**Background**

We build trial and demonstration cells for customers who are choosing an adhesive process. Each one is fitted to one customer's site and product. We need an enclosed benchtop dispensing gantry cell that shows five methods on one workpiece: hot melt, needle valve, metering pump, syringe and spray.

**Goals**

- Every nozzle covers 400 x 400 mm and 150 mm of height, at 800 mm/s across and 320 mm/s vertically.
- Workpiece with fixture: 11 kg. Tools with their mounts: 6 kg.
- All five methods reach a common width of at least 150 mm.
- An idle nozzle never touches flat work.
- Beads repeat within 0.1 mm.
- We can add or exchange tools and equipment on site without machining the frame.

**Constraints**

- Volume: 20 a year.
- Cost: EUR 32,000 built, dispensing equipment included; one-off tooling EUR 8,000 at most.
- Envelope with hoses: 1350 wide, 1300 deep, 2000 mm high. Mass: 250 kg at most.
- Work is loaded by hand from the front, over a worktop no higher than 800 mm. Visitors look in from the left and right.
- Equipment to be housed: a melter 310 wide, 485 deep and 434 mm high, 35 kg, filled by hand; three controllers, each 238 x 190 x 94 mm; a 2 l pressure reservoir with a 140 mm lid.
- Hot melt runs at 180 °C.
- Supply: one 230 V single-phase connection, 3040 W in all, and air at 6 bar.
- Access to every moving part from the front must be guarded to ISO 13855.
- The tools must not drop when power fails.

## Design

**What has to move, and how hard**

The fixture moves fore and aft, the head left and right, and the tools up and down. I budget 13.8 kg for the loaded table and 17.8 kg for the loaded head. At 800 mm/s that is 4.4 J and 5.7 J to catch at the ends.

A gantry that travels in both directions over a fixed table would also have to carry beam and column, about 11 kg more. Even at 5 m/s², 29 kg asks 145 N. The drive I can afford gives 119 N. So the table moves, and the beam stands still.

The beam stands on one column at the left. A second column would need a second seat in plane with the first, and it would block work that overhangs the table on the right. The price is sag. I take all 17.8 kg (175 N) at the tool row, with the head at its far right, 454 mm from the column's axis. Beam and column then give about 0.1 mm at the nozzle. That sag is the same in every cycle, so teaching absorbs it.

Twist decides the beam's section. It is a closed box, 108 mm high, with an open channel in front for the guides. An open channel alone would twist tens of times as far.

**Drives without servos**

The cost aim rules out servos, so all axes use steppers of 56 mm frame. A 20-tooth pulley of 3 mm pitch moves the belt 60 mm a turn. I count on 60% of the 1.9 N m holding torque at full speed: 1.14 N m / 9.55 mm = 119 N. The head needs about 60 N at 3 m/s² and 101 N in a protective stop, so the margin there is 18 N. There are no encoders. Each cycle therefore takes its zero from the home switches, and a lost step stays unnoticed until then.

A belt won't do for the vertical axis. I budget about 11 kg, or 110 N, for slide and tools, and the vertical motor's 0.72 N m on the same pulley lifts only 75 N. A ball screw of 20 mm lead gives 2π x 0.72 x 0.9 / 0.02 = 204 N against the 165 N needed. The load drives the screw back with 0.32 N m, and a spring-applied brake holds 1 N m.

The table runs on two size 15 rails, the head on two of size 12, 56 mm apart. With all the head's weight at the tools, 213 mm in front of the rails' seat, the moment is 37 N m. That puts about 330 N on each of four blocks, and such blocks carry a few kilonewtons. One rail of each pair lies against three pins; the other is tightened while the carriage is run along it.

**Five nozzles on one bar**

A tool changer would have to couple glue, air and heater lines, which costs too much. The five tools hang side by side instead, 215 mm from first to last, so they share 400 - 215 = 185 mm. This band is centred 22.5 mm to the right of the table, and 154 mm of it lies on the fixture plate.

Needle valve, pump and syringe ride on air slides of 20 mm stroke. Lowered, their tips are 7, 17 and 10 mm below the hot nozzle. With all slides up, the hot nozzle is lowest by 3 mm. The spray valve stays 8 mm above it, so it must spray from farther away than that.

The hot valve stands on 15 mm of glass-filled PPS, 44 x 48 mm. At 0.3 W/m K and 140 K it passes about 6 W. Two M5 screws and two 4 mm pins bridge it, and their steel, at 50 W/m K, can pass some 7 and 12 W more. Two spare mounts at the bar's ends take a camera or another small device that a customer adds.

**Making twenty a year**

The robot's base needs ribs, bosses and flat seats over 560 x 578 mm. Milled from solid it would start as nearly 100 kg of aluminium, and a welded one would need stress relief before its seats are milled. I choose a sand casting in A356, because a pattern is cheap enough for this volume. It asks for 1.2° of draft, 8 mm ribs, 9 mm walls and R4 in the corners of the bays. Only the pads, the rim and the holes are machined. The first casting should be X-rayed under the rail pad, the column pad and the side bosses.

Jigs apart, the beam is the only other piece with tooling. A closed box 665 mm long can't be milled, so it is extruded in 6063 and the rails' seat is milled. Column, carriages, table and head plate are milled from 6061 stock, covers and tray are laser-cut and, where needed, bent, and the beam's end caps are printed.

The frame is slotted profile: 80 mm legs and 30 mm posts. A welded frame would be stiffer, but every added bracket would need drilling. Here a slot nut does it. Side, roof and rear panes are 5 mm polycarbonate.

**Where the equipment goes**

The melter sets the bench height. On a shelf at 184 mm it reaches 618 mm, and the rails under the worktop begin at 630. The worktop comes out at 720 mm. The melter's lid can be reached from the open left side. Controllers and reservoir stand to the left of the robot, toward the rear, and the control box hangs on the rear apron.

The motor and switch wires of beam and head climb through a 25 mm bore in the column. Those of the head go on in a conduit. A spiral-wrapped loom serves pump, syringe, spray valve and air slides. The heated hose arches over the upper rear rail on an inner radius of 84 mm. It must be ordered for that radius; a hose that asks 200 mm won't do.

**Guarding the open front**

A light curtain of 14 mm resolution guards the upper part of the opening. From its trip to the cut of drive power I allow 0.164 s: 2000 mm/s x 0.164 s = 328 mm, say 330. The tools are 345 mm behind it. The table, at its front end, is only 75 mm behind it. The curtain's window also starts 315 mm above the worktop, and that gap is open. The robot can't move back by the missing 255 mm, because only 240 mm lie between it and the lower rear rail, so a door from worktop to roof must replace the curtain and stay locked until every axis stands still. A 400 mm deep workpiece sticks out past the worktop's edge, so the door must bulge forward and be closed all round toward the frame, and button box and pendant, now reached through the gap, move outside.

**Assembly and service**

Legs, shelf, rails, posts and worktop go together first. On the bench the casting gets rails, table drive, column, beam and head, then its electronics tray from below. The robot is bolted down through the worktop, tools and equipment follow, then the panes, and last most of the cables and hoses outside the robot. Openings in the worktop lead to motor, belt tensioner and board.

The table's end buffers must stay at 70 Shore A. I expect them to stop a runaway in 5.3 mm, and a guide block meets the home switch after 6.6 mm. Each buffer must then average 4.4 J / 2 / 5.3 mm = 415 N; the maker's impact curve must show that before release, or larger buffers are needed.

**Check against the brief**

- Reach: met only as travel, 400 x 400 x 166 mm, and missed on the work; a workpiece of that full size under the hot or the needle valve would strike the column. The hot nozzle works from 1 to 167 mm above the fixture plate; the spray nozzle starts at 9 mm. With 150 mm of vertical travel the pump's tip, when lowered, would reach up to 134 mm only, so the travel is 150 - 134 = 16 mm longer, and the tip reaches 150 mm. The column could only give way to the left, with a wider casting, a longer beam, more sag and the controllers moved out of its way, so I ask the buyer: must hot and needle valve each cover such a workpiece in one clamping?
- Speeds of 800 and 320 mm/s: met by calculation, with 119 N against 101 N and 204 N against 165 N; the head's margin is thin and has to be tested under full load.
- Loads of 11 and 6 kg: met in the drive calculations; the table asks 13.8 kg x 5 m/s² = 69 N of its 119 N. The bought tools, slides and manifold weigh about 2.7 kg, which leaves the rest for bar, clamps and hoses.
- Common width: met, 185 mm, of which 154 mm on the plate.
- Idle nozzles clear of flat work: met, by 3 mm at the least, if the spray valve works from 11 mm or more.
- Repeat within 0.1 mm: to be tested.
- Changes without machining the frame: met for the profiles and the tool bar, by slots and spare mounts; equipment that is screwed to worktop or shelf needs new holes in the laminate, or slotted rails if the buyer counts that as frame, which I ask.
- Volume of 20 a year: the processes suit it, but a press must be found for only 13.3 m of beam profile a year.
- Cost and tooling: not costed. Steppers, printed caps and only two tooled pieces serve them; quotes that include the door must be in before release.
- Envelope: met so far, 1209 wide, 1748 high and 1060 mm deep over the rigid parts, about 1120 with hoses; to be checked again with the door, and with button box and pendant outside.
- Mass: met so far on paper. My budget is 190 kg and the sum of the pieces nearer 218, both without the door, for which 250 - 218 = 32 kg are left; its mass must be worked out and the first cell weighed.
- Worktop height: met, 720 mm. Front loading: met as drawn, open again until the door is designed. Clear sides: met; the rear pane is frosted.
- Equipment housed: met, with 12 mm over the melter.
- Hot melt at 180 °C: met for the PPS spacer, which is good for 220 °C, but not shown for the bar: with up to 25 W its temperature must be worked out, then tested, and stainless pins fitted if it harms the other adhesives.
- Supply: met by only 4 W on paper. Melter 9.4 A, hose with hot valve 2.2 A and robot 1.6 A make 13.2 A, or 3036 W at 230 V. The draw must be measured; if it is higher, the heaters must take turns. The air tools run at 6 bar.
- ISO 13855: missed at the table and under the curtain; at the tools to be tested, because the time counts until they stand still, not until the power is cut.
- No drop at power failure: met, with a brake of three times the load's torque.

**Not yet in the model that follows**

- Front door, with button box and pendant moved outside: nothing is released without it.
- Column's place: the buyer's answer holds up pattern, beam, tray, front panel and worktop.

design.py (build123d, millimetres) builds the pieces and their assembly, and ends with product, the parts list, where each made piece names the folder of its shop programs. Its other words: bodies: what moves as one, the first standing still; joins: how the copies of a body hold; joints: a tree, each at 0 in the pose drawn; stops: copies that meet at the end of a range; couples: gears, screws, belts and cables; order: each copy with the way it comes from, and how far; show: about six seconds of the product at work; yearly: how many are made in a year; spec: the ratings, loads, sizes and flows of such a product; drives: what moves each axis; tools: tool points with their payload; unit: two parts of one bought reducer or screw; harnesses: wires and cables with their ends, holds and runs, cut to length; tolerances: datums, sizes and fits that matter, by piece. Part 1 of 6:

FILE: design.py
"""Enclosed dispensing cell: a three-axis benchtop robot with five tools, in a guarded frame of slotted profile."""
import math

from build123d import *


RIGHT, LEFT, BACK, FRONT, UP, DOWN = (1, 0, 0), (-1, 0, 0), (0, 1, 0), (0, -1, 0), (0, 0, 1), (0, 0, -1)
BOTH = (-1, 1)
CUT = Mode.SUBTRACT
ORIGIN = [(0, 0, 0)]

# ISO metric screws
STANDARD = {"Cap": "ISO4762", "Button": "ISO7380", "Countersunk": "ISO10642", "Set": "ISO4026"}
PITCH = {3: 0.5, 4: 0.7, 5: 0.8, 6: 1, 8: 1.25, 12: 1.75, 16: 1.5, 20: 1.5}
TAP_DRILL = {3: 2.5, 4: 3.3, 5: 4.2, 6: 5, 8: 6.8, 12: 10.2, 16: 14.5, 20: 18.5}
CLEAR = {3: 3.4, 4: 4.5, 5: 5.5, 6: 6.6, 8: 9}
COUNTERBORE = {3: 6, 4: 8, 5: 10}
CAP_HEAD = {3: (5.5, 2.5), 4: (7, 3), 5: (8.5, 4), 6: (10, 5), 8: (13, 6)}  # across, key
BUTTON_HEAD = {3: (5.7, 2), 4: (7.6, 2.5), 5: (9.5, 3), 6: (10.5, 4), 8: (14, 5)}
LOCKED_UP_TO = 5  # the axes shake the cell, so the small screws are bought with a locking patch to DIN 267-28
WASHER = {5: (5.3, 10, 1), 6: (6.4, 12, 1.6)}  # ISO 7089: bore, outside, thickness
SPRING_WASHER = (5.3, 11, 1.2)  # DIN 6796, as tightened
SERRATED, RING_LUG_T = {4: (4.3, 8, 1), 6: (6.4, 18, 1.5)}, 0.8  # DIN 6798 A and, to span a slot, NF E 25-511 L, as tightened
NUT = {4: (7, 3.2), 6: (10, 5.2)}  # ISO 4032: flats, height
SHEET, BEND_R, LEAD_IN = 1.5, 1.5, 0.5
CUT_EDGE_BREAK = 0.3  # on cut edges that a hand meets

# Cell
CELL_W, CELL_H = 1200, 1745
CELL_D = 900
TOP_Z, SHELF_Z, BOARD_T = 720, 184, 10
MODULE, LEG, POST = 40, 80, 30
SLOT_40 = [(4.1, 0), (4.1, 4.5), (10, 4.5), (10, 8.2), (6, 12.2)]  # slot 8 of the 40 series: half width, depth
SLOT_30 = [(4.1, 0), (4.1, 2.2), (8.2, 2.2), (8.2, 5.2), (4.4, 9)]  # slot 8 of the 30 series
SLOT_WALL, PROFILE_WALL = [(11.8, 0), (11.8, 9), (6.8, 14)], 1.8
LIP_40, LIP_30 = SLOT_40[1][1], SLOT_30[1][1]
CORE_THREAD, KEY_HOLE = 22, 6
FOOT_PLATE_Z, FOOT_PLATE_T = 46, 12
LEG_Z = FOOT_PLATE_Z + FOOT_PLATE_T
POST_PLATE_T, REBATE, POST_NOTCH, NOTCH_R = 6, LEG + 1.5, POST + 1.5, 5  # a steel plate joins each post to its leg, in a rebate under the worktop
POST_Z = TOP_Z - BOARD_T + POST_PLATE_T
LEG_L, POST_L = TOP_Z - BOARD_T - LEG_Z, CELL_H - POST_Z
LEG_X, POST_X = (CELL_W - LEG) / 2, (CELL_W - POST) / 2
LEG_YS, POST_YS = (LEG / 2, CELL_D - LEG / 2), (POST / 2, CELL_D - POST / 2)
RAIL_YS = (MODULE / 2, CELL_D - MODULE / 2)
APRON_Z, SHELF_RAIL_Z = TOP_Z - BOARD_T - MODULE, SHELF_Z - BOARD_T - MODULE
LONG_RAIL_L, SIDE_RAIL_L, BEARER_L = CELL_W - 2 * LEG, CELL_D - 2 * LEG, CELL_D - 2 * MODULE
BEARER_XS = (-210, 386)
BEARERS = [(BEARER_XS[0], SHELF_RAIL_Z)] + [(x, APRON_Z) for x in BEARER_XS]
LEG_KEY_ZS = [z + s * MODULE / 2 - LEG_Z for z in (SHELF_RAIL_Z, APRON_Z) for s in BOTH]
CROSS_RAIL_L, HOOD_RAIL_L = CELL_W - 2 * POST, CELL_D - 2 * POST
SILL_Z, LOW_RAIL_Z, HOSE_RAIL_Z, ROOF_Z = TOP_Z + POST / 2, 835, 1610, CELL_H - POST / 2
PANE_T, PANE_BITE, REAR_PANE_TOP = 5, 7, 1560
PANE_LAP, GASKET_GRIP = PANE_BITE - 1, 0.3  # room for the panes to grow when warm, and squeeze of the gasket's 1.6 mm walls
SIDE_OPENING = ROOF_Z - SILL_Z - POST
REAR_OPENING = REAR_PANE_TOP - LOW_RAIL_Z - POST / 2
PANE_HOLDER_ZS, PANE_HOLDER_H, PANE_HOLDER_T, PANE_HOLDER_STEP, PANE_BOLT, PANE_HOLE = (1190, 1530), 24, 5, 18, 37, 8  # the rear pane is bolted to its posts
EDGE_SCREWS = [(s * 200, y) for y in RAIL_YS for s in BOTH]
TOP_SCREWS = EDGE_SCREWS + [(s * (LEG_X - MODULE / 2), y) for s in BOTH for y in (200, 700)]
SHELF_SCREWS = EDGE_SCREWS + [(s * (LEG_X + MODULE / 2), CELL_D / 2) for s in BOTH]
CURTAIN_Z, CURTAIN_L, CURTAIN_W, CURTAIN_D, CURTAIN_CAP, CURTAIN_PLUG_L = 1034, 660, 38, 34, 10, 58
CURTAIN_BACK, BRACKET_T, BRACKET_H, BRACKET_PITCH = -4, 3, 36, 20
CURTAIN_Y = CURTAIN_BACK - CURTAIN_D / 2
BRACKET_ZS = (60, CURTAIN_L - 60)

# The two belt axes share one layout: x along the travel from its middle, y across, z up from the rails' seat
STROKE = 400
X_ORIGIN, Y_ORIGIN = (116, 339, 842), (118, 563, 1238)
X_NOW, Y_NOW = -170, -20
SEAT_T = 10  # wall between the rails' seat and the motor's
BELT_PITCH, BELT_W, BELT_Z, PULLEY_TEETH, PULLEY_X = 3, 15, 10, 20, 240  # HTD 3M
BELT_BACK, BELT_LAND, BELT_TOOTH = 0.8, 0.38, 1.15
PULLEY_R = PULLEY_TEETH * BELT_PITCH / (2 * math.pi)
PULLEY_FACE, PULLEY_FLANGE, PULLEY_RIM, PULLEY_PHASE, SET_SCREW_Z = 16.4, 23, 1, 12, -3
MOTOR_W, MOTOR_PITCH, MOTOR_PILOT, MOTOR_FLANGE, MOTOR_SHAFT = 56.4, 47.14, 38.1, 5, 8  # NEMA 23
MOTOR_L, MOTOR_SHAFT_L, Z_MOTOR_L, Z_SHAFT_L, MOTOR_REAR = 76, 30, 56, 21, 14
PILOT_BORE = MOTOR_PILOT + 0.1
MOTOR_HOLES = [(a * MOTOR_PITCH / 2, b * MOTOR_PITCH / 2) for a in BOTH for b in BOTH]
TENSIONER_L, TENSIONER_W, TENSIONER_T, TENSIONER_PITCH, TAKE_UP = 56, 24, 8, 36, 5  # set to 70 N a strand, more than half the drive's peak
CAM_X, CAM_Y, CAM_D, CAM_FLATS, CAM_HEX_H, EAR_W = 8, -22, 18, 13, 5, 12  # half a turn of the eccentric draws the tensioner through its take-up
CAM_PIVOT = (CAM_X, CAM_Y - TAKE_UP / 2)
IDLER_BEARING_ZS, IDLER_CLIP_Z = (1.5, 13.5), 18.6
PIN_SPIGOT, PIN_PRESS, PIN_BODY, PIN_COLLAR, PIN_JOURNAL, PIN_GROOVE, PIN_GROOVE_W, PIN_TOP = 8, 0.04, 11, 6.4, 5, 4, 0.75, 21.5
PIN_SHOULDER, PIN_SLOT_W = -0.5, 13
CARRIAGE_L, BLOCK_X, UNDER_Z = 124, 29, 24
CLAMP_L, CLAMP_BACK, CLAMP_LOW, CLAMP_HEEL_Z, CLAMP_GROOVES, JAW_T = 33, -6.5, 2, 18, 11, 2
CLAMP_FACE, CLAMP_HEEL, CLAMP_GROOVE_FLOOR, CLAMP_GROOVE_W, CLAMP_GROOVE_END = 9.1, 10.2, 7.9, 2, 17.5
CLAMP_SCREW_XS, JAW_SCREW_XS, JAW_SCREW_Z = (-12.5, 12.5), (-4.5, 4.5), 20.4
END_BUFFER_D, END_BUFFER_H = 15, 15  # two share the 4.4 J of the loaded table at full speed
DAMPER_D, DAMPER_H, OVERRUN = 17, 16, 7  # takes 9 J in this stroke; the loaded head at full speed has 5.7 J
STOP_T, Y_STOP_T, STOP_SCREW_Z = 12, 16, 22
STOP_X, Y_STOP_X = ((STROKE + CARRIAGE_L + t) / 2 + h for t, h in ((STOP_T, END_BUFFER_H), (Y_STOP_T, DAMPER_H)))
FLAG_X, FLAG_Y, FLAG_W, FLAG_H, FLAG_FOOT, FLAG_ARM, FLAG_T, FLAG_HOLES = -65, -24, 8, 13, 18, 20, 1, [(-9, 14), (-16, 14)]
HOME_MARGIN = 1.5  # the flag breaks the beam so far before the buffer
SWITCH_X, SWITCH_PITCH, SWITCH_W, SWITCH_T, LEAD_HOLE = FLAG_X - (FLAG_W + STROKE) / 2 + HOME_MARGIN, 19, 7, 3, 7
# profile rails: width, height, hole pitch, screw, counterbore, its depth; block top, underside, width, length, holes along, across, depth
RAIL_15 = dict(w=15, h=12.5, pitch=60, m=4, head=7.5, sink=5.3, top=24, gap=4.5, wide=34, long=56.8, bx=26, by=26, deep=6)
RAIL_12 = dict(w=12, h=8, pitch=25, m=3, head=6, sink=4.5, top=13, gap=3, wide=27, long=34.7, bx=15, by=20, deep=3.5)
X_RAIL_L, X_RAIL_Y, Y_RAIL_L, Y_RAIL_Y, Z_RAIL_L = 516, 36, 510, 28, 296
DATUM_PITCH, DATUM_D, DATUM_L, DATUM_H = 180, 4, 10, 2.5  # one rail of each axis is screwed down against three pins that stand lower than its blocks

# Robot base, about the middle of its front edge on the worktop
BASE_ORIGIN = (88, 20, TOP_Z)
BASE_W, BASE_D, FOOT_H, DECK_Z, FACET = 560, 610, 10, 120, 20
CAST_FRONT, CAST_REAR = 30, 608
RIM_Z, SEAT_Z = FOOT_H + SHEET, X_ORIGIN[2] - TOP_Z
DECK_T, WALL_T, RIB_T, RIB_Z, DRAFT, BOSS_D = 6, 9, 8, 76, 1.2, 20
BAY_R = RIB_T / 2  # keeps the ribs' crossings and the shell's corners lean, so that they can be fed
BED_X, BED_Y = X_ORIGIN[0] - BASE_ORIGIN[0], X_ORIGIN[1] - BASE_ORIGIN[1]
END_SCREW_Y = 52
RIB_XS, RIB_YS = (-168, BED_X - END_SCREW_Y, BED_X + END_SCREW_Y), (122, 302, 485)
TOOLING_YS, TOOLING_WELL_D, TOOLING_WELL_DEPTH = (155, 255, 355), 16, 5  # wells for the screws that hold the casting on its fixture
BOSS_INSET, BOSS_R = 17, 9
BOSS_X, BOSS_YS = BASE_W / 2 - BOSS_INSET, (CAST_FRONT + BOSS_INSET, CAST_REAR - BOSS_INSET)
ROBOT_FEET = [(s * BOSS_X, y) for s in BOTH for y in (RIB_YS[0], RIB_YS[2])]
ROBOT_FOOT_D, FOOT_BORE, FOOT_CHAMFER = 28, 7, 1
TRAY_SCREWS = [(s * BOSS_X, RIB_YS[1]) for s in BOTH] + [(x, y) for x in (RIB_XS[0], RIB_XS[2]) for y in BOSS_YS]
FRONT_NOTCHES, REAR_NOTCHES, NOTCH_Z = [(-264, -186), (-130, -42)], [(-150, -42), (100, 260)], 80
ROUND_SOCKET, PENDANT_SOCKET = (-244, 0, 57), (-72, 0, 35)
DISPLAY_X, LAMP_X, PANEL_SCREW_XS, PANEL_SCREW_Y = -198, -161, (-200, 0, 200), 18
PANEL_BLOCK_W, PANEL_BLOCK_H, PANEL_SIDE_SCREW_Z = 16, 36, 28
PANEL_BLOCKS = [(s * ((BASE_W - PANEL_BLOCK_W) / 2 - SHEET), PANEL_SCREW_Y) for s in BOTH]
INLET_AT, FAN_AT = (140, BASE_D, 44), (222, BASE_D - SHEET, 46)
IO_SOCKETS = [(-96, BASE_D, 30), (-96, BASE_D, 60)]  # safety circuit, dispensers
DSUB_PITCH, FAN_PITCH = 47.04, 50  # D-sub, shell size B
SUPPLY_AT, SUPPLY_HOLES = (175, 340, RIM_Z), [(a * 75, b * 25) for a in BOTH for b in BOTH]
PCB_W, PCB_D, PCB_T, STANDOFF_H = 200, 140, 1.6, 10
PCB_AT = (-110, 300, FOOT_H - SHEET + STANDOFF_H)
PCB_HOLES = [(x, y) for x in (-94, 0, 94) for y in (-64, 0, 64) if x or y]
BOARD_HATCH_W, BOARD_HATCH_D, BOARD_HATCH_SCREWS = PCB_W + 36, PCB_D + 24, [(a * (PCB_W / 2 + 11), b * 55) for a in BOTH for b in BOTH]
# openings in the worktop, under board and supply and under the X axis' idler and motor: xs, ys
SERVICE_OPENINGS = [((-150, 305), (228, 455)), ((66, 166), (55, 143)), ((66, 166), (535, 623))]
EARTH_STUDS = {"mains": (100, 520, RIM_Z), "front": (-50, 85, RIM_Z), "panel": (-55, PANEL_SCREW_Y, RIM_Z + SHEET)}
BASE_EARTH = (BED_X - 20, BED_Y - PULLEY_X, SEAT_Z - SEAT_T)
RIDGE_W, RIDGE_Z, RIDGE_LIP_Z, RIDGE_SCREW_Y = 138, 34, 9, 36
X_BUFFERS = [(s * 58.5, 12) for s in BOTH]
SADDLE_W, SADDLE_DECK_Z, SADDLE_LOW, SADDLE_FLOOR, SADDLE_TUNNEL, SADDLE_GROOVE = 166, 31, 1.5, 7, 55, (62, 73)
TABLE_W, TABLE_L, TABLE_Z, TABLE_T, FIXTURE_T = 168, 170, 37, 6, 4
TABLE_SCREWS = [(a * x, b * 78) for a in BOTH for x in (25, 50) for b in BOTH]
FINGER_W, FINGER_DEPTH, PIN_HOLE, PIN_LAND, PIN_RELIEF = 24, 12, 4.1, 1, 6
FIXTURE_SCREWS, FIXTURE_DOWELS = [(a * 50, b * 50) for a in BOTH for b in BOTH], [(0, -35), (0, 20)]

# Column and beam; the beam's sizes are in the Y axis' layout
COLUMN_X, COLUMN_Y, COLUMN_W = -136, 570, 88
COLUMN_D, COLUMN_BORE, COLUMN_CHAMFER = 80, 25, 2.5
COLUMN_BOLTS, COLUMN_DOWELS = [(a * 33, b * 29) for a in BOTH for b in BOTH], [(s * 38, 16) for s in BOTH]
CABLE_WAY, CABLE_WAY_D = (0, 17), 20
COLUMN_BORES = [CABLE_WAY, (-15, -10), (15, -10)]  # one for the cables, two to lighten it
BEAM_ENDS, BEAM_H, BEAM_FRONT, BEAM_MOUTH = (-298, 367), 108, 33, 86
BEAM_REAR, BEAM_WALL, BEAM_LIP, BEAM_SEAT_W = -87, 5, 3, 78
BEAM_FLOOR, BEAM_FLOOR_FRONT = 11, 13  # the wall that stands on the column is thick up to the heads of the front screws
COLUMN_L = Y_ORIGIN[2] - BEAM_H / 2 - X_ORIGIN[2]
CAP_SCREWS = [((BEAM_FLOOR - BEAM_H) / 2, -79), (46, -79), (46, -13)]
CAP_T, CAP_SKIRT, CAP_WALL, CAP_DROP = 4, 21, 2.5, 28
BEAM_GLAND = (-245, BEAM_H / 2, -36)
WINDOW, HATCH_SCREWS = 66, [(a * 28, b * 38) for a in BOTH for b in BOTH]
BEAM_COVER_W, BEAM_COVER_SCREW_Y = 66, 20
Y_STOP_XS, Y_STOP_SCREW_Y, Y_BUFFER = (-Y_STOP_X, Y_STOP_X, 357), 11, (25, 19)
BEAM_SADDLES = [(-140, 36), (-66, -14), (-73, -36)]
ARM_Y, ARM_T, ARM_Z, Y_DECK_Z, Y_TUNNEL, FLAG_STEP_X = 38, 8, 36, 30, 15, SWITCH_X + (SWITCH_W + STROKE) / 2 + OVERRUN + 2
HEAD_SCREWS = [(a * x, b * ARM_Y) for a in BOTH for x in (44, 54) for b in BOTH]
HEAD_DOWELS = [(s * 13, ARM_Y) for s in BOTH]

# Head, about the middle of its back at the beam's centre height
HEAD_ORIGIN = (Y_ORIGIN[0] + Y_NOW, Y_ORIGIN[1] - ARM_Z, Y_ORIGIN[2])
HEAD_W, HEAD_LOW, HEAD_TOP, HOOD_R = 126, -43, 310, 4
HEAD_D, PLATE_T, LID_T = 127, 10, 6
PLATE_W, PLATE_LOW, LID_Z = HEAD_W - 2 * SHEET - 0.2, -46, HEAD_TOP - LID_T
HOOD_SCREW_ZS, LID_SCREW_XS, HEAD_GLAND, HEAD_CLIP = (-26, 50, 296), (-45, 0, 45), (37, -27, HEAD_TOP), (54, -108, HEAD_TOP)
Z_RANGE, Z_LEAD, SCREW_Y, SCREW_D = (-70, 96), 20, -74, 12  # the lowered pump tip, 17 mm below the hot nozzle, still reaches 150 mm above the fixture plate
Z_RAIL_Z, Z_MOTOR_Z, HOUSING_Z, HOUSING_W, HOUSING_FRONT = 150, 246, 189, 72, -105
HOUSING_TUNNEL, HOUSING_TUNNEL_Y, THRUST_D, THRUST_W, RETAINER_T = 23, -45.5, 22, 7, 3
THRUST_Z = HOUSING_Z - 0.1  # the bearings stand proud, so that the retainer clamps their outer rings
HOUSING_FOOT_X = (HOUSING_W / 2 + HOUSING_TUNNEL) / 2
HOUSING_SCREWS, HOUSING_DOWELS = [(s * HOUSING_FOOT_X, z) for s in BOTH for z in (200, 235)], [(s * HOUSING_FOOT_X, (HOUSING_Z + Z_MOTOR_Z) / 2) for s in BOTH]
RETAINER_SCREWS = [(a * 12, SCREW_Y + b * 12) for a in BOTH for b in BOTH]
COUPLING_Z, COUPLING_L, KEY_WINDOW = 212, 26, 28
STEADY_W, STEADY_FRONT, STEADY_TOP, STEADY_SCREW_XS, STEADY_DOWEL_XS = 56, -102, HEAD_LOW + 10, (-20, 20), (-10, 10)
STEADY_BEARING_D, STEADY_BEARING_W = 22, 7
BRAKE_D, BRAKE_L, BRAKE_R, FRICTION_T = 56, 29, 24, 3  # 1 N m; slide and payload drive the screw back with 0.32 N m
BRAKE_Z, BRAKE_SCREWS = HEAD_LOW - FRICTION_T, [(BRAKE_R * math.cos(math.radians(a)), BRAKE_R * math.sin(math.radians(a))) for a in (90, 210, 330)]
NUT_Z, NUT_BLOCK_H, NUT_BLOCK_W, NUT_D, NUT_FLANGE_T = 55, 30, 72, 24, 10
NUT_SCREWS = [(16 * math.cos(math.radians(a)), 16 * math.sin(math.radians(a))) for a in (45, 135, 225, 315)]
Z_BLOCK_Z, Z_WEB_W, Z_WEB_T = NUT_Z + 79, 40, 8
Z_BACK_Y, Z_FLAG_X, Z_FLAG_Z = -PLATE_T - RAIL_15["top"], 36, NUT_Z + 5
BUFFER_D, BUFFER_H = 10, 8
Z_BUFFERS = [(0, Z_BACK_Y - Z_WEB_T / 2, STEADY_TOP), (-28, SCREW_Y, HOUSING_Z)]
RAM_Y, RAM_T, RAM_W, RAM_LOW = -104, 12, 84, -138
RAM_SCREWS = [(a * 28, NUT_Z + NUT_BLOCK_H / 2 + b * 8) for a in BOTH for b in BOTH]
RAM_DOWELS, TOOL_PLATE_DOWELS = [(s * 19, NUT_Z + NUT_BLOCK_H / 2) for s in BOTH], [(-22, -123), (35, -100)]
TOOL_PLATE_W, TOOL_PLATE_T, TOOL_PLATE_TOP = 96, 8, -46
TOOL_PLATE_SCREWS = [(s * x, z) for x, z in ((19, -57), (35, -123)) for s in BOTH]
TOOL_PLATE_Y = RAM_Y - RAM_T

# Tool row, in the head's coordinates
BAR_ENDS, BAR_Z, BAR_H, BAR_T = (-158, 170), -180, 60, 12
BAR_BACK = TOOL_PLATE_Y - TOOL_PLATE_T
BAR_Y = BAR_BACK - BAR_T
BAR_SCREWS, BAR_DOWELS = [(a * 39, BAR_Z + z) for a in BOTH for z in (-20, 2)], [(s * 20, BAR_Z + 5) for s in BOTH]
TOOL_Y = -177
HOT_X, NEEDLE_X, PUMP_X, SYRINGE_X, SPRAY_X = -87, -21, 37, 83, 128
HOT_TIP, NEEDLE_TIP, PUMP_TIP, SYRINGE_TIP, SPRAY_TIP = -278, -265, -275, -268, -270
HOT_W, SPRAY_D, VALVE_SCREW_PITCH = 52, 30, 30
# Needle valve, pump and syringe each ride on an air slide, which sets the working tip 7 to 17 mm below all others; its spring lifts it when the air is off
LIFT_XS = {"needle lift": NEEDLE_X, "pump lift": PUMP_X, "syringe lift": SYRINGE_X}
LIFT_W, LIFT_ZS = 36, (-238, -150)
LIFT_STROKE, LIFT_BODY_T, LIFT_T, LIFT_TABLE_TOP, LIFT_PITCH, LIFT_SCREW_ZS, LIFT_PORT = 20, 13, 20, -160, 18, (-160, -189), (11, -6.5, -142)
CLAMP_ZS, TOOL_D, TOOL_CLAMP_W, TOOL_CLAMP_H = (-222, -189), 22.5, 44, 16
SYRINGE_D, SYRINGE_BORE, SYRINGE_FLANGE, SYRINGE_SEAT = 25.4, 22.5, 32, 121  # barrel of the 30 and 55 cc series of EFD type syringes
CLAMP_REACH = BAR_Y - LIFT_T - TOOL_Y
CLAMP_PITCH, CLAMP_WEB, PINCH_PITCH, PINCH_GAP, CLAMP_FRONT = 15, 4, 35, 1, -17
STOP_PIN_Y, STOP_PIN_L = 17, 40  # the syringe's adapter rests on this pin
STOP_PIN_Z = SYRINGE_TIP + SYRINGE_SEAT - STOP_PIN_L - CLAMP_ZS[1]
FEED_AT, FEED_W, FEED_D, FEED_H, FEED_INLET = (-126, BAR_BACK, BAR_Z), 28, 32, 56, (3, 24, 42)
FEED_OUTLETS, FEED_SCREWS = [(24, 24, z) for z in (-16, 0, 16)], [(-8, s * 20) for s in BOTH]
EXHAUST_D, EXHAUST_H = 12, 26
SPARE_XS, SPARE_W, SPARE_H, SPARE_PITCH = (-149, 161), 18, 72, 40
MAST_X, MAST_W, MAST_T, MAST_SCREW_ZS, MAST_CLIP_Z = SYRINGE_X, 14, 10, (-203, -182), -43
ELBOW_REACH, FEED_REACH, ELBOW_H = 21, 22, 18
NEEDLE_AIR_Z, NEEDLE_FEED_Z, PUMP_FEED_Z = 71, 25, 58
HOT_ZS, HOT_HOSE_Z, HOT_AIR = (21, 105, 188), 223, (0, 20, 188)  # heights above each tool's tip
PUMP_TOP, SYRINGE_TOP, SPRAY_ZS, SPRAY_PORT_X, SPRAY_PORT_Z = 229, 153, (35, 55, 92, 117), 13, 129

# Equipment
BOX_AT, BOX_W, BOX_L, BOX_H, BOX_WALL, BOX_FLOOR = (-515, 172, TOP_Z), 68, 112, 48, 3, 3
BOX_SCREWS, BOX_END = [(a * 26, b * 51) for a in BOTH for b in BOTH], 10
STOP_BUTTON, START_BUTTON, BOX_GLAND = (0, -8, BOX_H), (14, 30, BOX_H), (0, -BOX_L / 2, 20)
RESET_BUTTON, BOX_FIXINGS = (-14, 30, BOX_H), [(15, s * 30) for s in BOTH]
PENDANT_AT, PENDANT_TURN, PENDANT_W, PENDANT_L, PENDANT_H, PENDANT_LEAD = (456, 64, TOP_Z), -5, 138, 266, 38, (-41, -30, 16)
CONTROLLER_AT, CONTROLLER_W, CONTROLLER_H, CONTROLLER_FOOT = (-335, 603, TOP_Z), 238, 94, 5
CONTROLLER_D = 190
DISPENSER_OUTLET, DISPENSER_VENT = (-97, -30, 30), (-97, -30, 60)
REAR_PORTS = {"air": (-80, CONTROLLER_D + 12, 45), "control": (0, CONTROLLER_D + 12, 45), "tool": (80, CONTROLLER_D + 12, 45)}
RESERVOIR_AT, RESERVOIR_D, RESERVOIR_H, RESERVOIR_LID, RESERVOIR_LID_D = (-496, 530, TOP_Z), 110, 311, 14, 140
RESERVOIR_SCREWS, RISER_X, RISER_Z = [(10, s * 30) for s in BOTH], 34, 392
RESERVOIR_INLET, RESERVOIR_OUTLET, SIGHT_ZS, SIGHT_TURN = (-50, 0, RISER_Z + 4), (0, -21, RISER_Z + 12), (50, 265), -25
MELTER_AT, MELTER_W, MELTER_H, MELTER_PLINTH = (-360, 15, SHELF_Z), 310, 434, 28
MELTER_DECK_Z = 300  # the tank's lid lies low enough to be filled from the open left side
MELTER_D, MELTER_SCREWS = 485, [(x, y) for x in (-110, 50) for y in (90, 430)]
MELTER_HOSE, MELTER_CORD, MELTER_AIR = (50, MELTER_D + 30, 116), (-20, MELTER_D + 15, 270), (90, MELTER_D + 15, 330)
MELTER_SOCKET, HOT_SOCKET = (50, MELTER_D + 10, 230), (-12, HOT_W / 2 + 10, 140)  # for the heated hose's cords
AIR_AT, AIR_STAND_W, AIR_STAND_D, AIR_STAND_H, AIR_STAND_T = (-142, 780, SHELF_Z), 116, 80, 240, 3
AIR_Z, AIR_Y = 140, -25
AIR_STAND_SCREWS, AIR_UNIT_SCREWS = [(x, -62) for x in (-22, 40)], [(s * 40, AIR_Z) for s in BOTH]
AIR_OUTLETS = [(x, y, AIR_Z + 32) for y in (-37, -13, -61) for x in (72, 92, 112)]
AIR_INLET, AIR_PLUG = (-84, AIR_Y, AIR_Z), (-48, AIR_Y, AIR_Z + 78)
CABINET_AT, CABINET_W, CABINET_H, CABINET_D, CABINET_WALL = (350, CELL_D, APRON_Z - 100), 300, 200, 120, 4  # outside the frame, facing the rear
CABINET_SCREWS, CABINET_LID_SCREWS = [(s * 110, 80) for s in BOTH], [(a * 141, b * 91) for a in BOTH for b in BOTH]
FRAME_EARTH, LEG_EARTH, POST_EARTH = (-50, 80), (LEG_X + MODULE / 2, CELL_D, TOP_Z - 45), (POST_X, CELL_D, TOP_Z + 40)
CABINET_GLANDS, SUPPLY_GLAND = [(x, 0, -78) for x in (-115, -85, -55, 70, 100)], (0, -45, -CABINET_H / 2)
DIN_Z, DIN_H, DIN_SCREW_XS, MODULE_H = 30, 7.5, (-122, 122), 84
RELAY_X, MAIN_SWITCH_X, EARTH_BLOCK_X, BREAKER_XS = -85, 0, 40, (70, 100)
HOSE_D, CLIP_D, CLIP_REACH, CLIP_T, TIE_MOUNT_H = 26, 12, 14, 1.2, 5


# ---------------------------------------------------------------- features that the pieces share

def at(point, way=UP, across=None):
    """A place whose z points that way."""
    return Plane(origin=point, x_dir=across or (BACK if abs(way[0]) == 1 else RIGHT), z_dir=way).location


def spot(place, point=(0, 0, 0)):
    return [round(v, 3) for v in (place * Pos(*point)).position]


def heading(place, way=UP):
    return [round(v, 4) for v in (place * Pos(*way)).position - place.position]


def on_z(points, z):
    return [(x, y, z) for x, y in points]


def on_y(points, y):
    return [(x, y, z) for x, z in points]


def span(size, middle=0):
    return middle - size / 2, middle + size / 2


def block(xs, ys, zs, mode=Mode.ADD, r=0, along="z"):
    """A rectangle, with corners of radius r, extruded along one axis."""
    (x0, x1), (y0, y1), (z0, z1) = sorted(xs), sorted(ys), sorted(zs)
    middle = ((x0 + x1) / 2, (y0 + y1) / 2, (z0 + z1) / 2)
    way, w, h, length = {"z": (UP, x1 - x0, y1 - y0, z1 - z0), "y": (FRONT, x1 - x0, z1 - z0, y1 - y0), "x": (RIGHT, y1 - y0, z1 - z0, x1 - x0)}[along]
    with BuildSketch(Plane(at(middle, way)).offset(-length / 2)) as outline:
        RectangleRounded(w, h, r) if r else Rectangle(w, h)
    extrude(outline.sketch, amount=length, dir=way, mode=mode)


def prism(plane, corners, length, mode=Mode.ADD, r=0):
    with BuildSketch(plane) as outline:
        Polygon(*corners, align=None)
        if r:
            fillet(outline.vertices(), r)
    extrude(outline.sketch, amount=length, dir=plane.z_dir, mode=mode)


def rods(points, way, d, length, mode=Mode.ADD):
    with Locations(*[at(p, way) for p in points]):
        Cylinder(d / 2, length, align=(Align.CENTER, Align.CENTER, Align.MIN), mode=mode)


def hexagon(point, way, flats, length, mode=Mode.ADD):
    with BuildSketch(Plane(at(point, way))) as outline:
        RegularPolygon(flats / 2, 6, major_radius=False)
    extrude(outline.sketch, amount=length, dir=way, mode=mode)


def turned(profile, mode=Mode.ADD):
    """Revolves (diameter, z) corners about z; the ends close on the axis."""
    with BuildSketch(Plane.XZ) as half:
        Polygon((0, profile[0][1]), *[(d / 2, z) for d, z in profile], (0, profile[-1][1]), align=None)
    revolve(half.sketch, Axis.Z, mode=mode)


def holes(points, way, d, depth):
    rods(points, way, d, depth, CUT)


def tapped(points, way, m, depth):
    """Blind threads, drilled three pitches deeper."""
    holes(points, way, m, depth)
    holes(points, way, TAP_DRILL[m], depth + 3 * PITCH[m])


def reamed(points, way, d, depth):
    """Blind holes for dowels, drilled 2 deeper."""
    holes(points, way, d, depth)
    holes(points, way, d - 0.2, depth + 2)


def counterbored(points, way, m, depth, sink):
    holes(points, way, CLEAR[m], depth)
    holes(points, way, COUNTERBORE[m], sink)


def countersunk(points, way, m, depth):
    """For ISO 10642 heads."""
    holes(points, way, CLEAR[m], depth)
    with Locations(*[at(p, way) for p in points]):
        Cone(1.12 * m, m / 2, 0.62 * m, align=(Align.CENTER, Align.CENTER, Align.MIN), mode=CUT)


def seat(point, way, d, depth):
    """A bore that something fits in, with a lead-in."""
    holes([point], way, d, depth)
    with Locations(at(point, way)):
        Cone(d / 2 + LEAD_IN, d / 2, LEAD_IN, align=(Align.CENTER, Align.CENTER, Align.MIN), mode=CUT)


def slots(points, way, width, travel, depth, turn=0):
    with BuildSketch(*[Plane(at(p, way)) for p in points]) as outline:
        SlotCenterToCenter(travel, width, rotation=turn)
    extrude(outline.sketch, amount=depth, dir=way, mode=CUT)


def bent(plane, line, width, t=SHEET, r=BEND_R):
    """Sheet of thickness t on the left of a line of corners, bent to r inside, and centred on the plane."""
    outer = [Vector(*p) for p in line]
    normals = [Vector(a.Y - b.Y, b.X - a.X).normalized() for a, b in zip(outer, outer[1:])]
    pairs = list(zip(normals[:1] + normals, normals + normals[-1:]))
    inner = [p + (a + b) * (t / (1 + a.dot(b))) for p, (a, b) in zip(outer, pairs)]
    with BuildSketch(plane.offset(-width / 2)) as strip:
        Polygon(*outer, *inner[::-1], align=None)
        for corners, radius in ((inner, r), (outer, r + t)):
            fillet([strip.vertices().sort_by_distance(p)[0] for p in corners[1:-1]], radius)
    extrude(strip.sketch, amount=width, dir=plane.z_dir)


def break_cut_edges(sheet, size):
    """Breaks the outline of a sheet on both sides. Its cut faces are the strips that are one thickness wide."""
    rim = [edge for face in sheet.faces() if abs(face.area / SHEET + SHEET - face.outer_wire().length / 2) < 0.01 for edge in face.edges()]
    if size:
        chamfer([edge for edge in rim if sum(edge.is_same(other) for other in rim) == 1], size)


def ring(bore, outside, width):
    with BuildPart() as part:
        rods(ORIGIN, UP, outside, width)
        holes(ORIGIN, UP, bore, width)
    return part.part


def spindle(profile, hollow=None):
    with BuildPart() as part:
        turned(profile)
        if hollow:
            turned(hollow, CUT)
    return part.part


# ---------------------------------------------------------------- standard parts

def make_screw(name):
    kind, _, size = name.split()[:3]
    standard = STANDARD[kind]
    m, length = map(int, size[1:].split("x"))
    tip = min(0.12 * m, 0.6)
    shank = [(m - 2 * tip, -length), (m, tip - length)]
    across, key = (CAP_HEAD if standard == "ISO4762" else BUTTON_HEAD)[m]
    with BuildPart() as screw:
        if standard == "ISO4762":
            turned(shank + [(m, 0), (across, 0), (across, 0.9 * m), (0.9 * across, m)])
            hexagon((0, 0, m), DOWN, key, 0.55 * m, CUT)
        elif standard == "ISO7380":
            turned(shank + [(m, 0), (across, 0), (across, 0.08 * m), (0.9 * across, 0.22 * m), (0.44 * across, 0.55 * m)])
            hexagon((0, 0, 0.55 * m), DOWN, key, 0.33 * m, CUT)
        elif standard == "ISO10642":
            turned(shank + [(m, -0.62 * m), (2.24 * m, 0)])
            hexagon((0, 0, 0), DOWN, key, 0.44 * m, CUT)
        else:
            turned(shank + [(m, 0)])
            hexagon((0, 0, 0), DOWN, m / 2, m / 2, CUT)
    return screw.part


def make_nut(m, flats, height):
    with BuildPart() as nut:
        hexagon((0, 0, 0), UP, flats, height)
        holes(ORIGIN, UP, m, height)
    return nut.part


def make_dowel(d, length):
    return spindle([(0.8 * d, 0), (d, 0.1 * d), (d, length - 0.1 * d), (0.8 * d, length)])


def make_diamond_pin(d, length):
    """The second pin of a pair: its head is relieved along x, toward the first."""
    with BuildPart() as pin:
        add(make_dowel(d - 0.03, length))  # e7
        for s in BOTH:
            relief = [(s * d / 8, -d / 2), (s * d / 3, 0), (s * d / 8, d / 2), (s * d, d / 2), (s * d, -d / 2)]
            prism(Plane.XY.offset(1.5 * d), relief, length, CUT)
    return pin.part


def make_slot_nut(width=13.5, depth=6.4, length=22):
    half = [(3.9, 1.2), (3.9, 0), (width / 2, 0), (width / 2, 2.4 - depth), (width / 2 - 2.4, -depth)]
    with BuildPart() as nut:
        prism(Plane.YZ.offset(-length / 2), half + [(-y, z) for y, z in half[::-1]], length)
        holes([(0, 0, 1.2)], DOWN, 6, depth + 1.2)
    return nut.part


def make_post_nut():
    return make_slot_nut(13, 4.5, 16)


def make_clinch_nut():
    return spindle([(5.4, -0.9), (5.4, 0), (7.9, 0), (7.9, 2)], [(4, -0.9), (4, 2)])


def make_hatch_nut():
    return spindle([(4.2, -0.9), (4.2, 0), (6.3, 0), (6.3, 1.5)], [(3, -0.9), (3, 1.5)])


def make_earth_stud():
    return spindle([(4, 0), (4, 11.5), (3, 12)])


def make_end_buffer():
    return spindle([(4, -10), (4, 0), (END_BUFFER_D, 0), (END_BUFFER_D, END_BUFFER_H)], [(4, END_BUFFER_H - 4), (4, END_BUFFER_H)])


def make_end_damper():
    """A hollow barrel of co-polyester on its own M4 stud."""
    d, h = DAMPER_D, DAMPER_H
    return spindle([(4, -10), (4, 0), (d - 4, 0), (d, 5), (d, h - 5), (d - 4, h)], [(7, 4), (9, h / 2), (7, h)])


def make_buffer():
    return spindle([(4, -5), (4, 0), (BUFFER_D, 0), (BUFFER_D, BUFFER_H - 1), (BUFFER_D - 2, BUFFER_H)])


def make_cable_gland(bore=8.4):
    with BuildPart() as gland:
        turned([(16, -8), (16, 0), (16, 9), (20, 9), (20, 19), (13, 23)])
        hexagon((0, 0, 0), UP, 20, 5)
        holes([(0, 0, -8)], UP, bore, 31)
    return gland.part


def make_power_gland():
    return make_cable_gland(9.9)


def make_signal_gland():
    return make_cable_gland(6.5)


def make_tie_mount():
    with BuildPart() as mount:
        block(span(19), span(19), (0, 1.5), r=2)
        block(span(9), span(7), (0, TIE_MOUNT_H))
        block(span(5), span(7), (1.5, TIE_MOUNT_H - 1.5), CUT)
    return mount.part


def make_tie_saddle():
    with BuildPart() as mount:
        block(span(24), span(13), (0, TIE_MOUNT_H), r=2)
        countersunk([(0, 0, TIE_MOUNT_H)], DOWN, 4, TIE_MOUNT_H)
        for s in BOTH:
            block((s * 5.5, s * 10), span(13), (1, 3), CUT)
    return mount.part


def make_tie_block():
    foot = [(4, 0), (4, -LIP_30), (4.5, -LIP_30), (3.6, -8), (2.8, -8), (2.8, 0)]
    with BuildPart() as mount:
        add(make_tie_mount())
        for s in BOTH:  # two barbed feet for slot 8
            prism(Plane.XZ.offset(-8), [(s * x, z) for x, z in foot], 16)
    return mount.part


CLIP_EYE = (0, -CLIP_REACH, CLIP_D / 2 + CLIP_T)


def make_loom_clip():
    start = [(-5, *CLIP_EYE[1:])]
    with BuildPart() as clip:
        rods(start, RIGHT, CLIP_D + 2 * CLIP_T, 10)
        block(span(10), (-CLIP_REACH, 5), (0, 2 * CLIP_T))
        holes(start, RIGHT, CLIP_D, 10)
        holes(ORIGIN, UP, 4.3, 2 * CLIP_T)
    return clip.part


def make_hole_plug():
    grip = -BEAM_WALL
    return spindle([(14, grip - 2), (15.8, grip), (14.9, grip), (14.9, 0), (18, 0), (16, 1.2)], [(12.5, grip - 2), (12.5, 0)])


def snap_bush(wall):
    d = CABLE_WAY_D
    return spindle([(d - 1, -wall - 2), (d + 0.8, -wall), (d - 0.1, -wall), (d - 0.1, 0), (d + 3, 0), (d + 2, 1.5)], [(d - 2.5, -wall - 2), (d - 2.5, 0.5), (d - 0.5, 1.5)])


def make_base_bush():
    return snap_bush(SEAT_T)


def make_beam_bush():
    return snap_bush(BEAM_FLOOR)


def make_conduit_fitting():
    with BuildPart() as fitting:
        turned([(20, -6), (20, 0), (26, 0), (26, 7), (30, 7), (30, 22), (28, 24)])
        hexagon((0, 0, 0), UP, 27, 6)
        holes([(0, 0, -6)], UP, 15, 30)
        holes([(0, 0, 24)], DOWN, 25, 14)
    return fitting.part


# ---------------------------------------------------------------- cell

def cores(w, h):
    return [(x, y) for x in (span(MODULE) if w == LEG else (0,)) for y in (span(MODULE) if h == LEG else (0,))]


def profile_section(w, h):
    def groove(half):
        return [(-x, -d) for x, d in half] + [(x, -d) for x, d in half[::-1]]

    xs, ys = ({c[k] for c in cores(w, h)} for k in (0, 1))
    mouths = [Location((x, s * h / 2), 90 - 90 * s) for x in xs for s in BOTH] + [Location((s * w / 2, y), -90 * s) for y in ys for s in BOTH]
    with BuildSketch() as voids:
        RectangleRounded(w - 2 * PROFILE_WALL, h - 2 * PROFILE_WALL, 2.2)
        if w > POST:
            with Locations(*mouths):
                Polygon(*groove(SLOT_WALL), align=None, mode=CUT)
            with Locations(*cores(w, h)):
                Rectangle(13, 13, mode=CUT)
    with BuildSketch() as section:
        RectangleRounded(w, h, 4 if w > POST else 2)
        if w > POST:
            add(voids.sketch, mode=CUT)
        with Locations(*mouths):
            Polygon(*groove(SLOT_40 if w > POST else SLOT_30), align=None, mode=CUT)
        with Locations(*cores(w, h)):
            Circle(TAP_DRILL[8] / 2, mode=CUT)
    return section.sketch


def profile_rail(w, h, length, key_holes=()):
    """Slotted profile with its sawn edges broken and its cores tapped M8 at both ends."""
    with BuildPart() as rail:
        extrude(profile_section(w, h), amount=length, dir=UP)
        chamfer([edge for end in rail.faces().filter_by(Plane.XY) for edge in end.outer_wire().edges()], CUT_EDGE_BREAK)
        holes(on_z(cores(w, h), 0), UP, 8, CORE_THREAD)
        holes(on_z(cores(w, h), length), DOWN, 8, CORE_THREAD)
        for mouth, way in key_holes:
            holes([mouth], way, KEY_HOLE, w)
    return rail.part


def make_long_rail():
    return profile_rail(MODULE, LEG, LONG_RAIL_L, LONG_RAIL_KEY_HOLES)


def make_shelf_rail():
    return profile_rail(MODULE, LEG, SIDE_RAIL_L)


def make_side_apron():
    return profile_rail(LEG, LEG, SIDE_RAIL_L)


def make_bearer():
    return profile_rail(MODULE, LEG, BEARER_L)


def make_cross_rail():
    return profile_rail(POST, POST, CROSS_RAIL_L)


def make_hood_rail():
    return profile_rail(POST, POST, HOOD_RAIL_L)


# holes through which a key reaches the connector screws: mouth, direction
LEG_KEY_HOLES = [((x, -LEG / 2, z), BACK) for x in span(MODULE) for z in LEG_KEY_ZS] + [((-LEG / 2, -MODULE / 2, z), RIGHT) for z in LEG_KEY_ZS]
LONG_RAIL_KEY_HOLES = [((-MODULE / 2, y, x + LONG_RAIL_L / 2), RIGHT) for x in BEARER_XS for y in span(MODULE)]
FRONT_POST_KEY_HOLES = [((0, -POST / 2, z - POST_Z), BACK) for z in (SILL_Z, ROOF_Z)] + [((-POST / 2, 0, ROOF_Z - POST_Z), RIGHT)]
REAR_POST_KEY_HOLES = FRONT_POST_KEY_HOLES + [((-POST / 2, 0, z - POST_Z), RIGHT) for z in (LOW_RAIL_Z, HOSE_RAIL_Z)]
POST_THREAD = 34


def upright(size, length, thread, key_holes, both_ends=False):
    with BuildPart() as part:
        extrude(profile_section(size, size), amount=length, dir=UP)
        holes(on_z(cores(size, size), 0), UP, 8, thread)
        if both_ends:
            holes(on_z(cores(size, size), length), DOWN, 8, thread)
        for way in (BACK, RIGHT):
            holes([p for p, w in key_holes if w == way], way, KEY_HOLE, size)
    return part.part


def make_leg():
    return upright(LEG, LEG_L, CORE_THREAD, LEG_KEY_HOLES, both_ends=True)


def make_front_post():
    return upright(POST, POST_L, POST_THREAD, FRONT_POST_KEY_HOLES)


def make_rear_post():
    return upright(POST, POST_L, POST_THREAD, REAR_POST_KEY_HOLES)


def make_post_cap():
    with BuildPart() as cap:
        block(span(POST), span(POST), (0, 3), r=2)
        turned([corner for z in (-9, -6, -3) for corner in ((6, z), (TAP_DRILL[8] + 0.1, z + 1), (TAP_DRILL[8] + 0.1, z + 2.2), (6, z + 2.2))] + [(6, 0)])  # three barbs, as pressed in
    return cap.part


def make_foot_plate():
    with BuildPart() as plate:
        block(span(LEG), span(LEG), (0, FOOT_PLATE_T), r=4)
        countersunk(on_z(cores(LEG, LEG), 0), UP, 8, FOOT_PLATE_T)
        holes(ORIGIN, UP, 12, FOOT_PLATE_T)
    return plate.part


POST_ON_PLATE, POST_PLATE_SCREWS = ((POST - LEG) / 2, (POST - LEG) / 2), cores(LEG, LEG)[1:]


def make_post_plate():
    with BuildPart() as plate:
        block(span(LEG), span(LEG), (0, POST_PLATE_T), r=4)
        countersunk(on_z(POST_PLATE_SCREWS, POST_PLATE_T), DOWN, 8, POST_PLATE_T)
        countersunk(on_z([POST_ON_PLATE], 0), UP, 8, POST_PLATE_T)
    return plate.part


def make_foot_stud():
    with BuildPart() as stud:
        turned([(14, 12), (14, 26), (12, 26), (12, 89), (10, 90)])
        hexagon((0, 0, 26), UP, 14, 6)
    return stud.part


def make_foot_pad():
    with BuildPart() as pad:
        turned([(80, 0), (80, 8), (36, 22), (28, 26)])
        fillet(pad.edges().filter_by(GeomType.CIRCLE).sort_by(Axis.Z)[1], 4)
        holes([(0, 0, 26)], DOWN, 14, 14)
    return pad.part


def make_worktop():
    with BuildPart() as top:
        block(span(CELL_W), (0, CELL_D), (-BOARD_T, 0), r=2)
        countersunk(on_z(TOP_SCREWS, 0), DOWN, 6, BOARD_T)
        for x, y in [(x, y) for x in span(CELL_W) for y in (0, CELL_D)]:
            for size, depth in ((REBATE, POST_PLATE_T), (POST_NOTCH, BOARD_T)):
                block(span(2 * size, x), span(2 * size, y), (-BOARD_T, depth - BOARD_T), CUT, NOTCH_R)
        for xs, ys in SERVICE_OPENINGS:
            block(xs, ys, (-BOARD_T, 0), CUT, 12)
        for origin, pattern, d in ((BASE_ORIGIN, ROBOT_FEET, 7), (RESERVOIR_AT, RESERVOIR_SCREWS, 7), (BOX_AT, BOX_FIXINGS, CLEAR[4])):
            holes([(origin[0] + x, origin[1] + y, 0) for x, y in pattern], DOWN, d, BOARD_T)
    return top.part


def make_shelf():
    with BuildPart() as shelf:
        with BuildSketch():
            with Locations((0, CELL_D / 2)):
                Rectangle(CELL_W, CELL_D)
                with GridLocations(CELL_W, CELL_D, 2, 2):
                    RectangleRounded(2 * LEG + 3, 2 * LEG + 3, 5, mode=CUT)
        extrude(amount=-BOARD_T)
        countersunk(on_z(SHELF_SCREWS, 0), DOWN, 6, BOARD_T)
        for origin, pattern in ((MELTER_AT, MELTER_SCREWS), (AIR_AT, AIR_STAND_SCREWS)):
            holes([(origin[0] + x, origin[1] + y, 0) for x, y in pattern], DOWN, 7, BOARD_T)
    return shelf.part


def make_side_pane():
    with BuildPart() as pane:
        block(span(HOOD_RAIL_L + 2 * PANE_LAP), (-PANE_BITE, SIDE_OPENING + PANE_LAP), span(PANE_T), r=3)
    return pane.part


def make_rear_pane():
    with BuildPart() as pane:
        block(span(CROSS_RAIL_L + 2 * PANE_LAP), (-PANE_BITE, REAR_OPENING), span(PANE_T), r=3)
        holes([(s * (POST_X - PANE_BOLT), z - LOW_RAIL_Z - POST / 2, -PANE_T / 2) for s in BOTH for z in PANE_HOLDER_ZS], UP, PANE_HOLE, PANE_T)
    return pane.part


def make_pane_holder():
    """Reaches from a post's rear slot to the back of the pane; about the post's core."""
    back = POST / 2 + PANE_HOLDER_T
    with BuildPart() as holder:
        block((-PANE_HOLDER_H / 2, PANE_BOLT + PANE_HOLDER_H / 2), (PANE_T / 2, back), span(PANE_HOLDER_H), r=3, along="y")
        block(span(2 * PANE_HOLDER_STEP), span(POST), span(PANE_HOLDER_H), CUT)
        holes([(0, back, 0)], FRONT, CLEAR[6], PANE_HOLDER_T)
        holes([(PANE_BOLT, back, 0)], FRONT, 6, back)
    return holder.part


def make_roof_pane():
    with BuildPart() as pane:
        with BuildSketch(Plane.XY.offset(-PANE_T / 2)):
            Rectangle(CROSS_RAIL_L + 2 * PANE_LAP, HOOD_RAIL_L + 2 * PANE_LAP)
            with GridLocations(CELL_W, CELL_D, 2, 2):
                RectangleRounded(2 * POST + 4, 2 * POST + 4, 5, mode=CUT)
        extrude(amount=PANE_T)
    return pane.part


GASKET_HALF = [(4, -SLOT_30[-1][1]), (4.7, -LIP_30), (4.1, -LIP_30), (4.1, 0), (PANE_T / 2 - GASKET_GRIP, 0), (PANE_T / 2 - GASKET_GRIP, -PANE_BITE)]
GASKET_SECTION = GASKET_HALF + [(-x, y) for x, y in GASKET_HALF[::-1]]


def gasket(opening):
    """A rubber channel that lines a slot and catches behind its lips; its mouth faces +y."""
    with BuildPart() as strip:
        prism(Plane.XY.offset(1 - opening / 2), GASKET_SECTION, opening - 2)
    return strip.part


def make_cross_gasket():
    return gasket(CROSS_RAIL_L)


def make_side_gasket():
    return gasket(HOOD_RAIL_L)


def make_post_gasket():
    return gasket(SIDE_OPENING)

def make_rear_gasket():
    return gasket(REAR_OPENING)


def make_curtain_bracket():
    side = POST / 2 + BRACKET_T
    with BuildPart() as bracket:
        bent(Plane.XY, [(-12, CURTAIN_BACK), (side, CURTAIN_BACK), (side, 27)], BRACKET_H, BRACKET_T, BRACKET_T)
        holes([(0, CURTAIN_BACK, z) for z in span(BRACKET_PITCH)], BACK, CLEAR[4], BRACKET_T)
        holes([(side, POST / 2, 0)], LEFT, CLEAR[6], BRACKET_T)
    return bracket.part


CURTAIN_THREADS = [(0, CURTAIN_D / 2, z) for middle in BRACKET_ZS for z in span(BRACKET_PITCH, middle)]


def make_curtain_bar():
    with BuildPart() as bar:
        block(span(CURTAIN_W), span(CURTAIN_D), (0, CURTAIN_L), r=4)
        holes(CURTAIN_THREADS, FRONT, 4, 8)
    return bar.part


def make_curtain_cap():
    with BuildPart() as cap:
        block(span(CURTAIN_W + 1), span(CURTAIN_D), (0, CURTAIN_CAP), r=4)
        chamfer(cap.edges().group_by(Axis.Z)[-1], 2)
    return cap.part


def make_curtain_window():
    with BuildPart() as window:
        block(span(2), span(CURTAIN_D - 8), (1, CURTAIN_L - 1))
    return window.part


def make_curtain_socket():
    return spindle([(16, 0), (16, 4), (12, 4), (12, 22)])  # M12 x 1, IEC 61076-2-101


def make_curtain_plug():
    return spindle([(15, 14), (15, 26), (14, 26), (14, 44), (8, CURTAIN_PLUG_L)], [(12, 14), (12, 22)])


# ---------------------------------------------------------------- guides and drives

def rail_holes(size, length):
    count = int((length - 12) // size["pitch"]) + 1
    return [(k - (count - 1) / 2) * size["pitch"] for k in range(count)]


def datum_pins(size, rail_y, pitch=DATUM_PITCH):
    return [(k * pitch, rail_y - (size["w"] + DATUM_D) / 2) for k in (-1, 0, 1)]


def block_holes(size, middles=((0, 0),)):
    return [(x, y) for u, v in middles for x in span(size["bx"], u) for y in span(size["by"], v)]


def rail_section(size, play=0):
    w, h = size["w"] / 2 + play, size["h"]
    half = [(w, 0), (w, 0.45 * h), (w - 1.2, 0.58 * h), (w - 1.2, 0.68 * h), (w, 0.8 * h), (w, h + play)]
    return half + [(-y, z) for y, z in half[::-1]]


def guide_rail(size, length):
    mouths = [(x, 0, size["h"]) for x in rail_holes(size, length)]
    with BuildPart() as rail:
        prism(Plane.YZ.offset(-length / 2), rail_section(size), length)
        holes(mouths, DOWN, size["m"] + 0.5, size["h"])
        holes(mouths, DOWN, size["head"], size["sink"])
    return rail.part


def guide_block(size):
    with BuildPart() as runner:
        block(span(0.68 * size["long"]), span(size["wide"]), (size["gap"], size["top"]))
        block(span(size["long"]), span(size["wide"] - 1), (size["gap"], size["top"] - 0.6))  # end caps and wipers
        prism(Plane.YZ.offset(-size["long"] / 2), rail_section(size, 0.05), size["long"], CUT)
        holes(on_z(block_holes(size), size["top"]), DOWN, size["m"], size["deep"])
    return runner.part


def make_x_rail():
    return guide_rail(RAIL_15, X_RAIL_L)


def make_y_rail():
    return guide_rail(RAIL_12, Y_RAIL_L)


def make_z_rail():
    return guide_rail(RAIL_15, Z_RAIL_L)


def make_x_guide_block():
    return guide_block(RAIL_15)


def make_y_guide_block():
    return guide_block(RAIL_12)


def make_z_guide_block():
    return guide_block(RAIL_15)


MOTOR_TIES, MOTOR_SOCKET_X = [(a * 15, b * 15, 0) for a in BOTH for b in BOTH], MOTOR_W / 2 + 4


def motor_section(z, notched):
    with BuildSketch(Plane.XY.offset(z)) as section:
        Rectangle(MOTOR_W, MOTOR_W)
        chamfer(section.vertices(), 3)
        if notched:
            with GridLocations(MOTOR_W, MOTOR_W, 2, 2):
                RectangleRounded(19, 19, 4.5, mode=CUT)
    return section.sketch


def make_belt_motor_caps(length=MOTOR_L):
    with BuildPart() as caps:
        extrude(motor_section(0, False), amount=MOTOR_FLANGE, dir=DOWN)
        extrude(motor_section(-length, True), amount=MOTOR_REAR, dir=UP)
        rods(ORIGIN, UP, MOTOR_PILOT, 1.6)
        block((-MOTOR_SOCKET_X, -MOTOR_W / 2), span(15), span(8, MOTOR_REAR / 2 - length))  # JST XH socket
        rods(MOTOR_TIES, DOWN, 3, length)
        holes([(0, 0, 2)], DOWN, MOTOR_SHAFT + 0.1, length - 2)
        holes(on_z(MOTOR_HOLES, 0), DOWN, 5.1, MOTOR_FLANGE)
    return caps.part


def make_belt_motor_stator(length=MOTOR_L):
    with BuildPart() as stator:
        extrude(motor_section(-MOTOR_FLANGE, True), amount=length - MOTOR_FLANGE - MOTOR_REAR, dir=DOWN)
        holes(ORIGIN, DOWN, 35, length)
        holes(MOTOR_TIES, DOWN, 3.4, length)
    return stator.part


def make_belt_motor_rotor(length=MOTOR_L, shaft=MOTOR_SHAFT_L):
    low, high = MOTOR_REAR + 1 - length, -MOTOR_FLANGE - 1
    with BuildPart() as rotor:
        turned([(MOTOR_SHAFT, 5 - length), (MOTOR_SHAFT, low), (34, low), (34, high), (MOTOR_SHAFT, high), (MOTOR_SHAFT, shaft - 0.5), (MOTOR_SHAFT - 1, shaft)])
        block((3.5, 5), span(8), (3, shaft), CUT)
    return rotor.part


def make_z_motor_caps():
    return make_belt_motor_caps(Z_MOTOR_L)


def make_z_motor_stator():
    return make_belt_motor_stator(Z_MOTOR_L)


def make_z_motor_rotor():
    return make_belt_motor_rotor(Z_MOTOR_L, Z_SHAFT_L)


def toothed_rim():
    low, high = span(PULLEY_FACE, BELT_Z)
    with BuildSketch(Plane.XY.offset(low)) as teeth:
        Circle(PULLEY_R - BELT_LAND)
        with PolarLocations(PULLEY_R - BELT_LAND, PULLEY_TEETH, PULLEY_PHASE):
            Polygon((0.2, 1.2), (-1.28, 0.55), (-1.28, -0.55), (0.2, -1.2), align=None, mode=CUT)
    extrude(teeth.sketch, amount=PULLEY_FACE, dir=UP)
    rods([(0, 0, low - PULLEY_RIM), (0, 0, high)], UP, PULLEY_FLANGE, PULLEY_RIM)


def make_drive_pulley():
    with BuildPart() as pulley:
        toothed_rim()
        rods([(0, 0, -7)], UP, 17, 8)
        holes([(0, 0, -7)], UP, MOTOR_SHAFT, 30)
        for way in (RIGHT, BACK):
            holes([(0, 0, SET_SCREW_Z)], way, 4, 9)
    return pulley.part


def make_idler_pulley():
    bore, low, high = 10.985, IDLER_BEARING_ZS[0] + 5, IDLER_BEARING_ZS[1]  # 11 N7, for two 685 bearings
    with BuildPart() as pulley:
        toothed_rim()
        turned([(bore, 0), (bore, low), (9.6, low), (9.6, high), (bore, high), (bore, 20)], CUT)
    return pulley.part


def belt_point(s, inward):
    """The point s along the pitch line, clockwise from the top of the idler, and so far inside it."""
    half, r = 2 * PULLEY_X + math.pi * PULLEY_R, PULLEY_R - inward
    side, s = (1 if s % (2 * half) < half else -1), s % half
    turn = max(s - 2 * PULLEY_X, 0) / PULLEY_R
    return side * (min(s, 2 * PULLEY_X) - PULLEY_X + r * math.sin(turn)), side * r * math.cos(turn)


def make_timing_belt():
    tooth = [(-0.95, BELT_LAND), (-0.45, BELT_LAND + BELT_TOOTH), (0.45, BELT_LAND + BELT_TOOTH), (0.95, BELT_LAND)]
    first = (X_NOW + PULLEY_X) % BELT_PITCH
    inside = [belt_point(first + k * BELT_PITCH + s, h) for k in range(4 * PULLEY_X // BELT_PITCH + PULLEY_TEETH) for s, h in tooth]
    with BuildSketch() as back:
        SlotCenterToCenter(2 * PULLEY_X, 2 * (PULLEY_R + BELT_BACK))
    with BuildPart() as belt:
        extrude(Face(back.wire(), [Wire.make_polygon(inside)]), amount=BELT_W, dir=UP)
    return belt.part
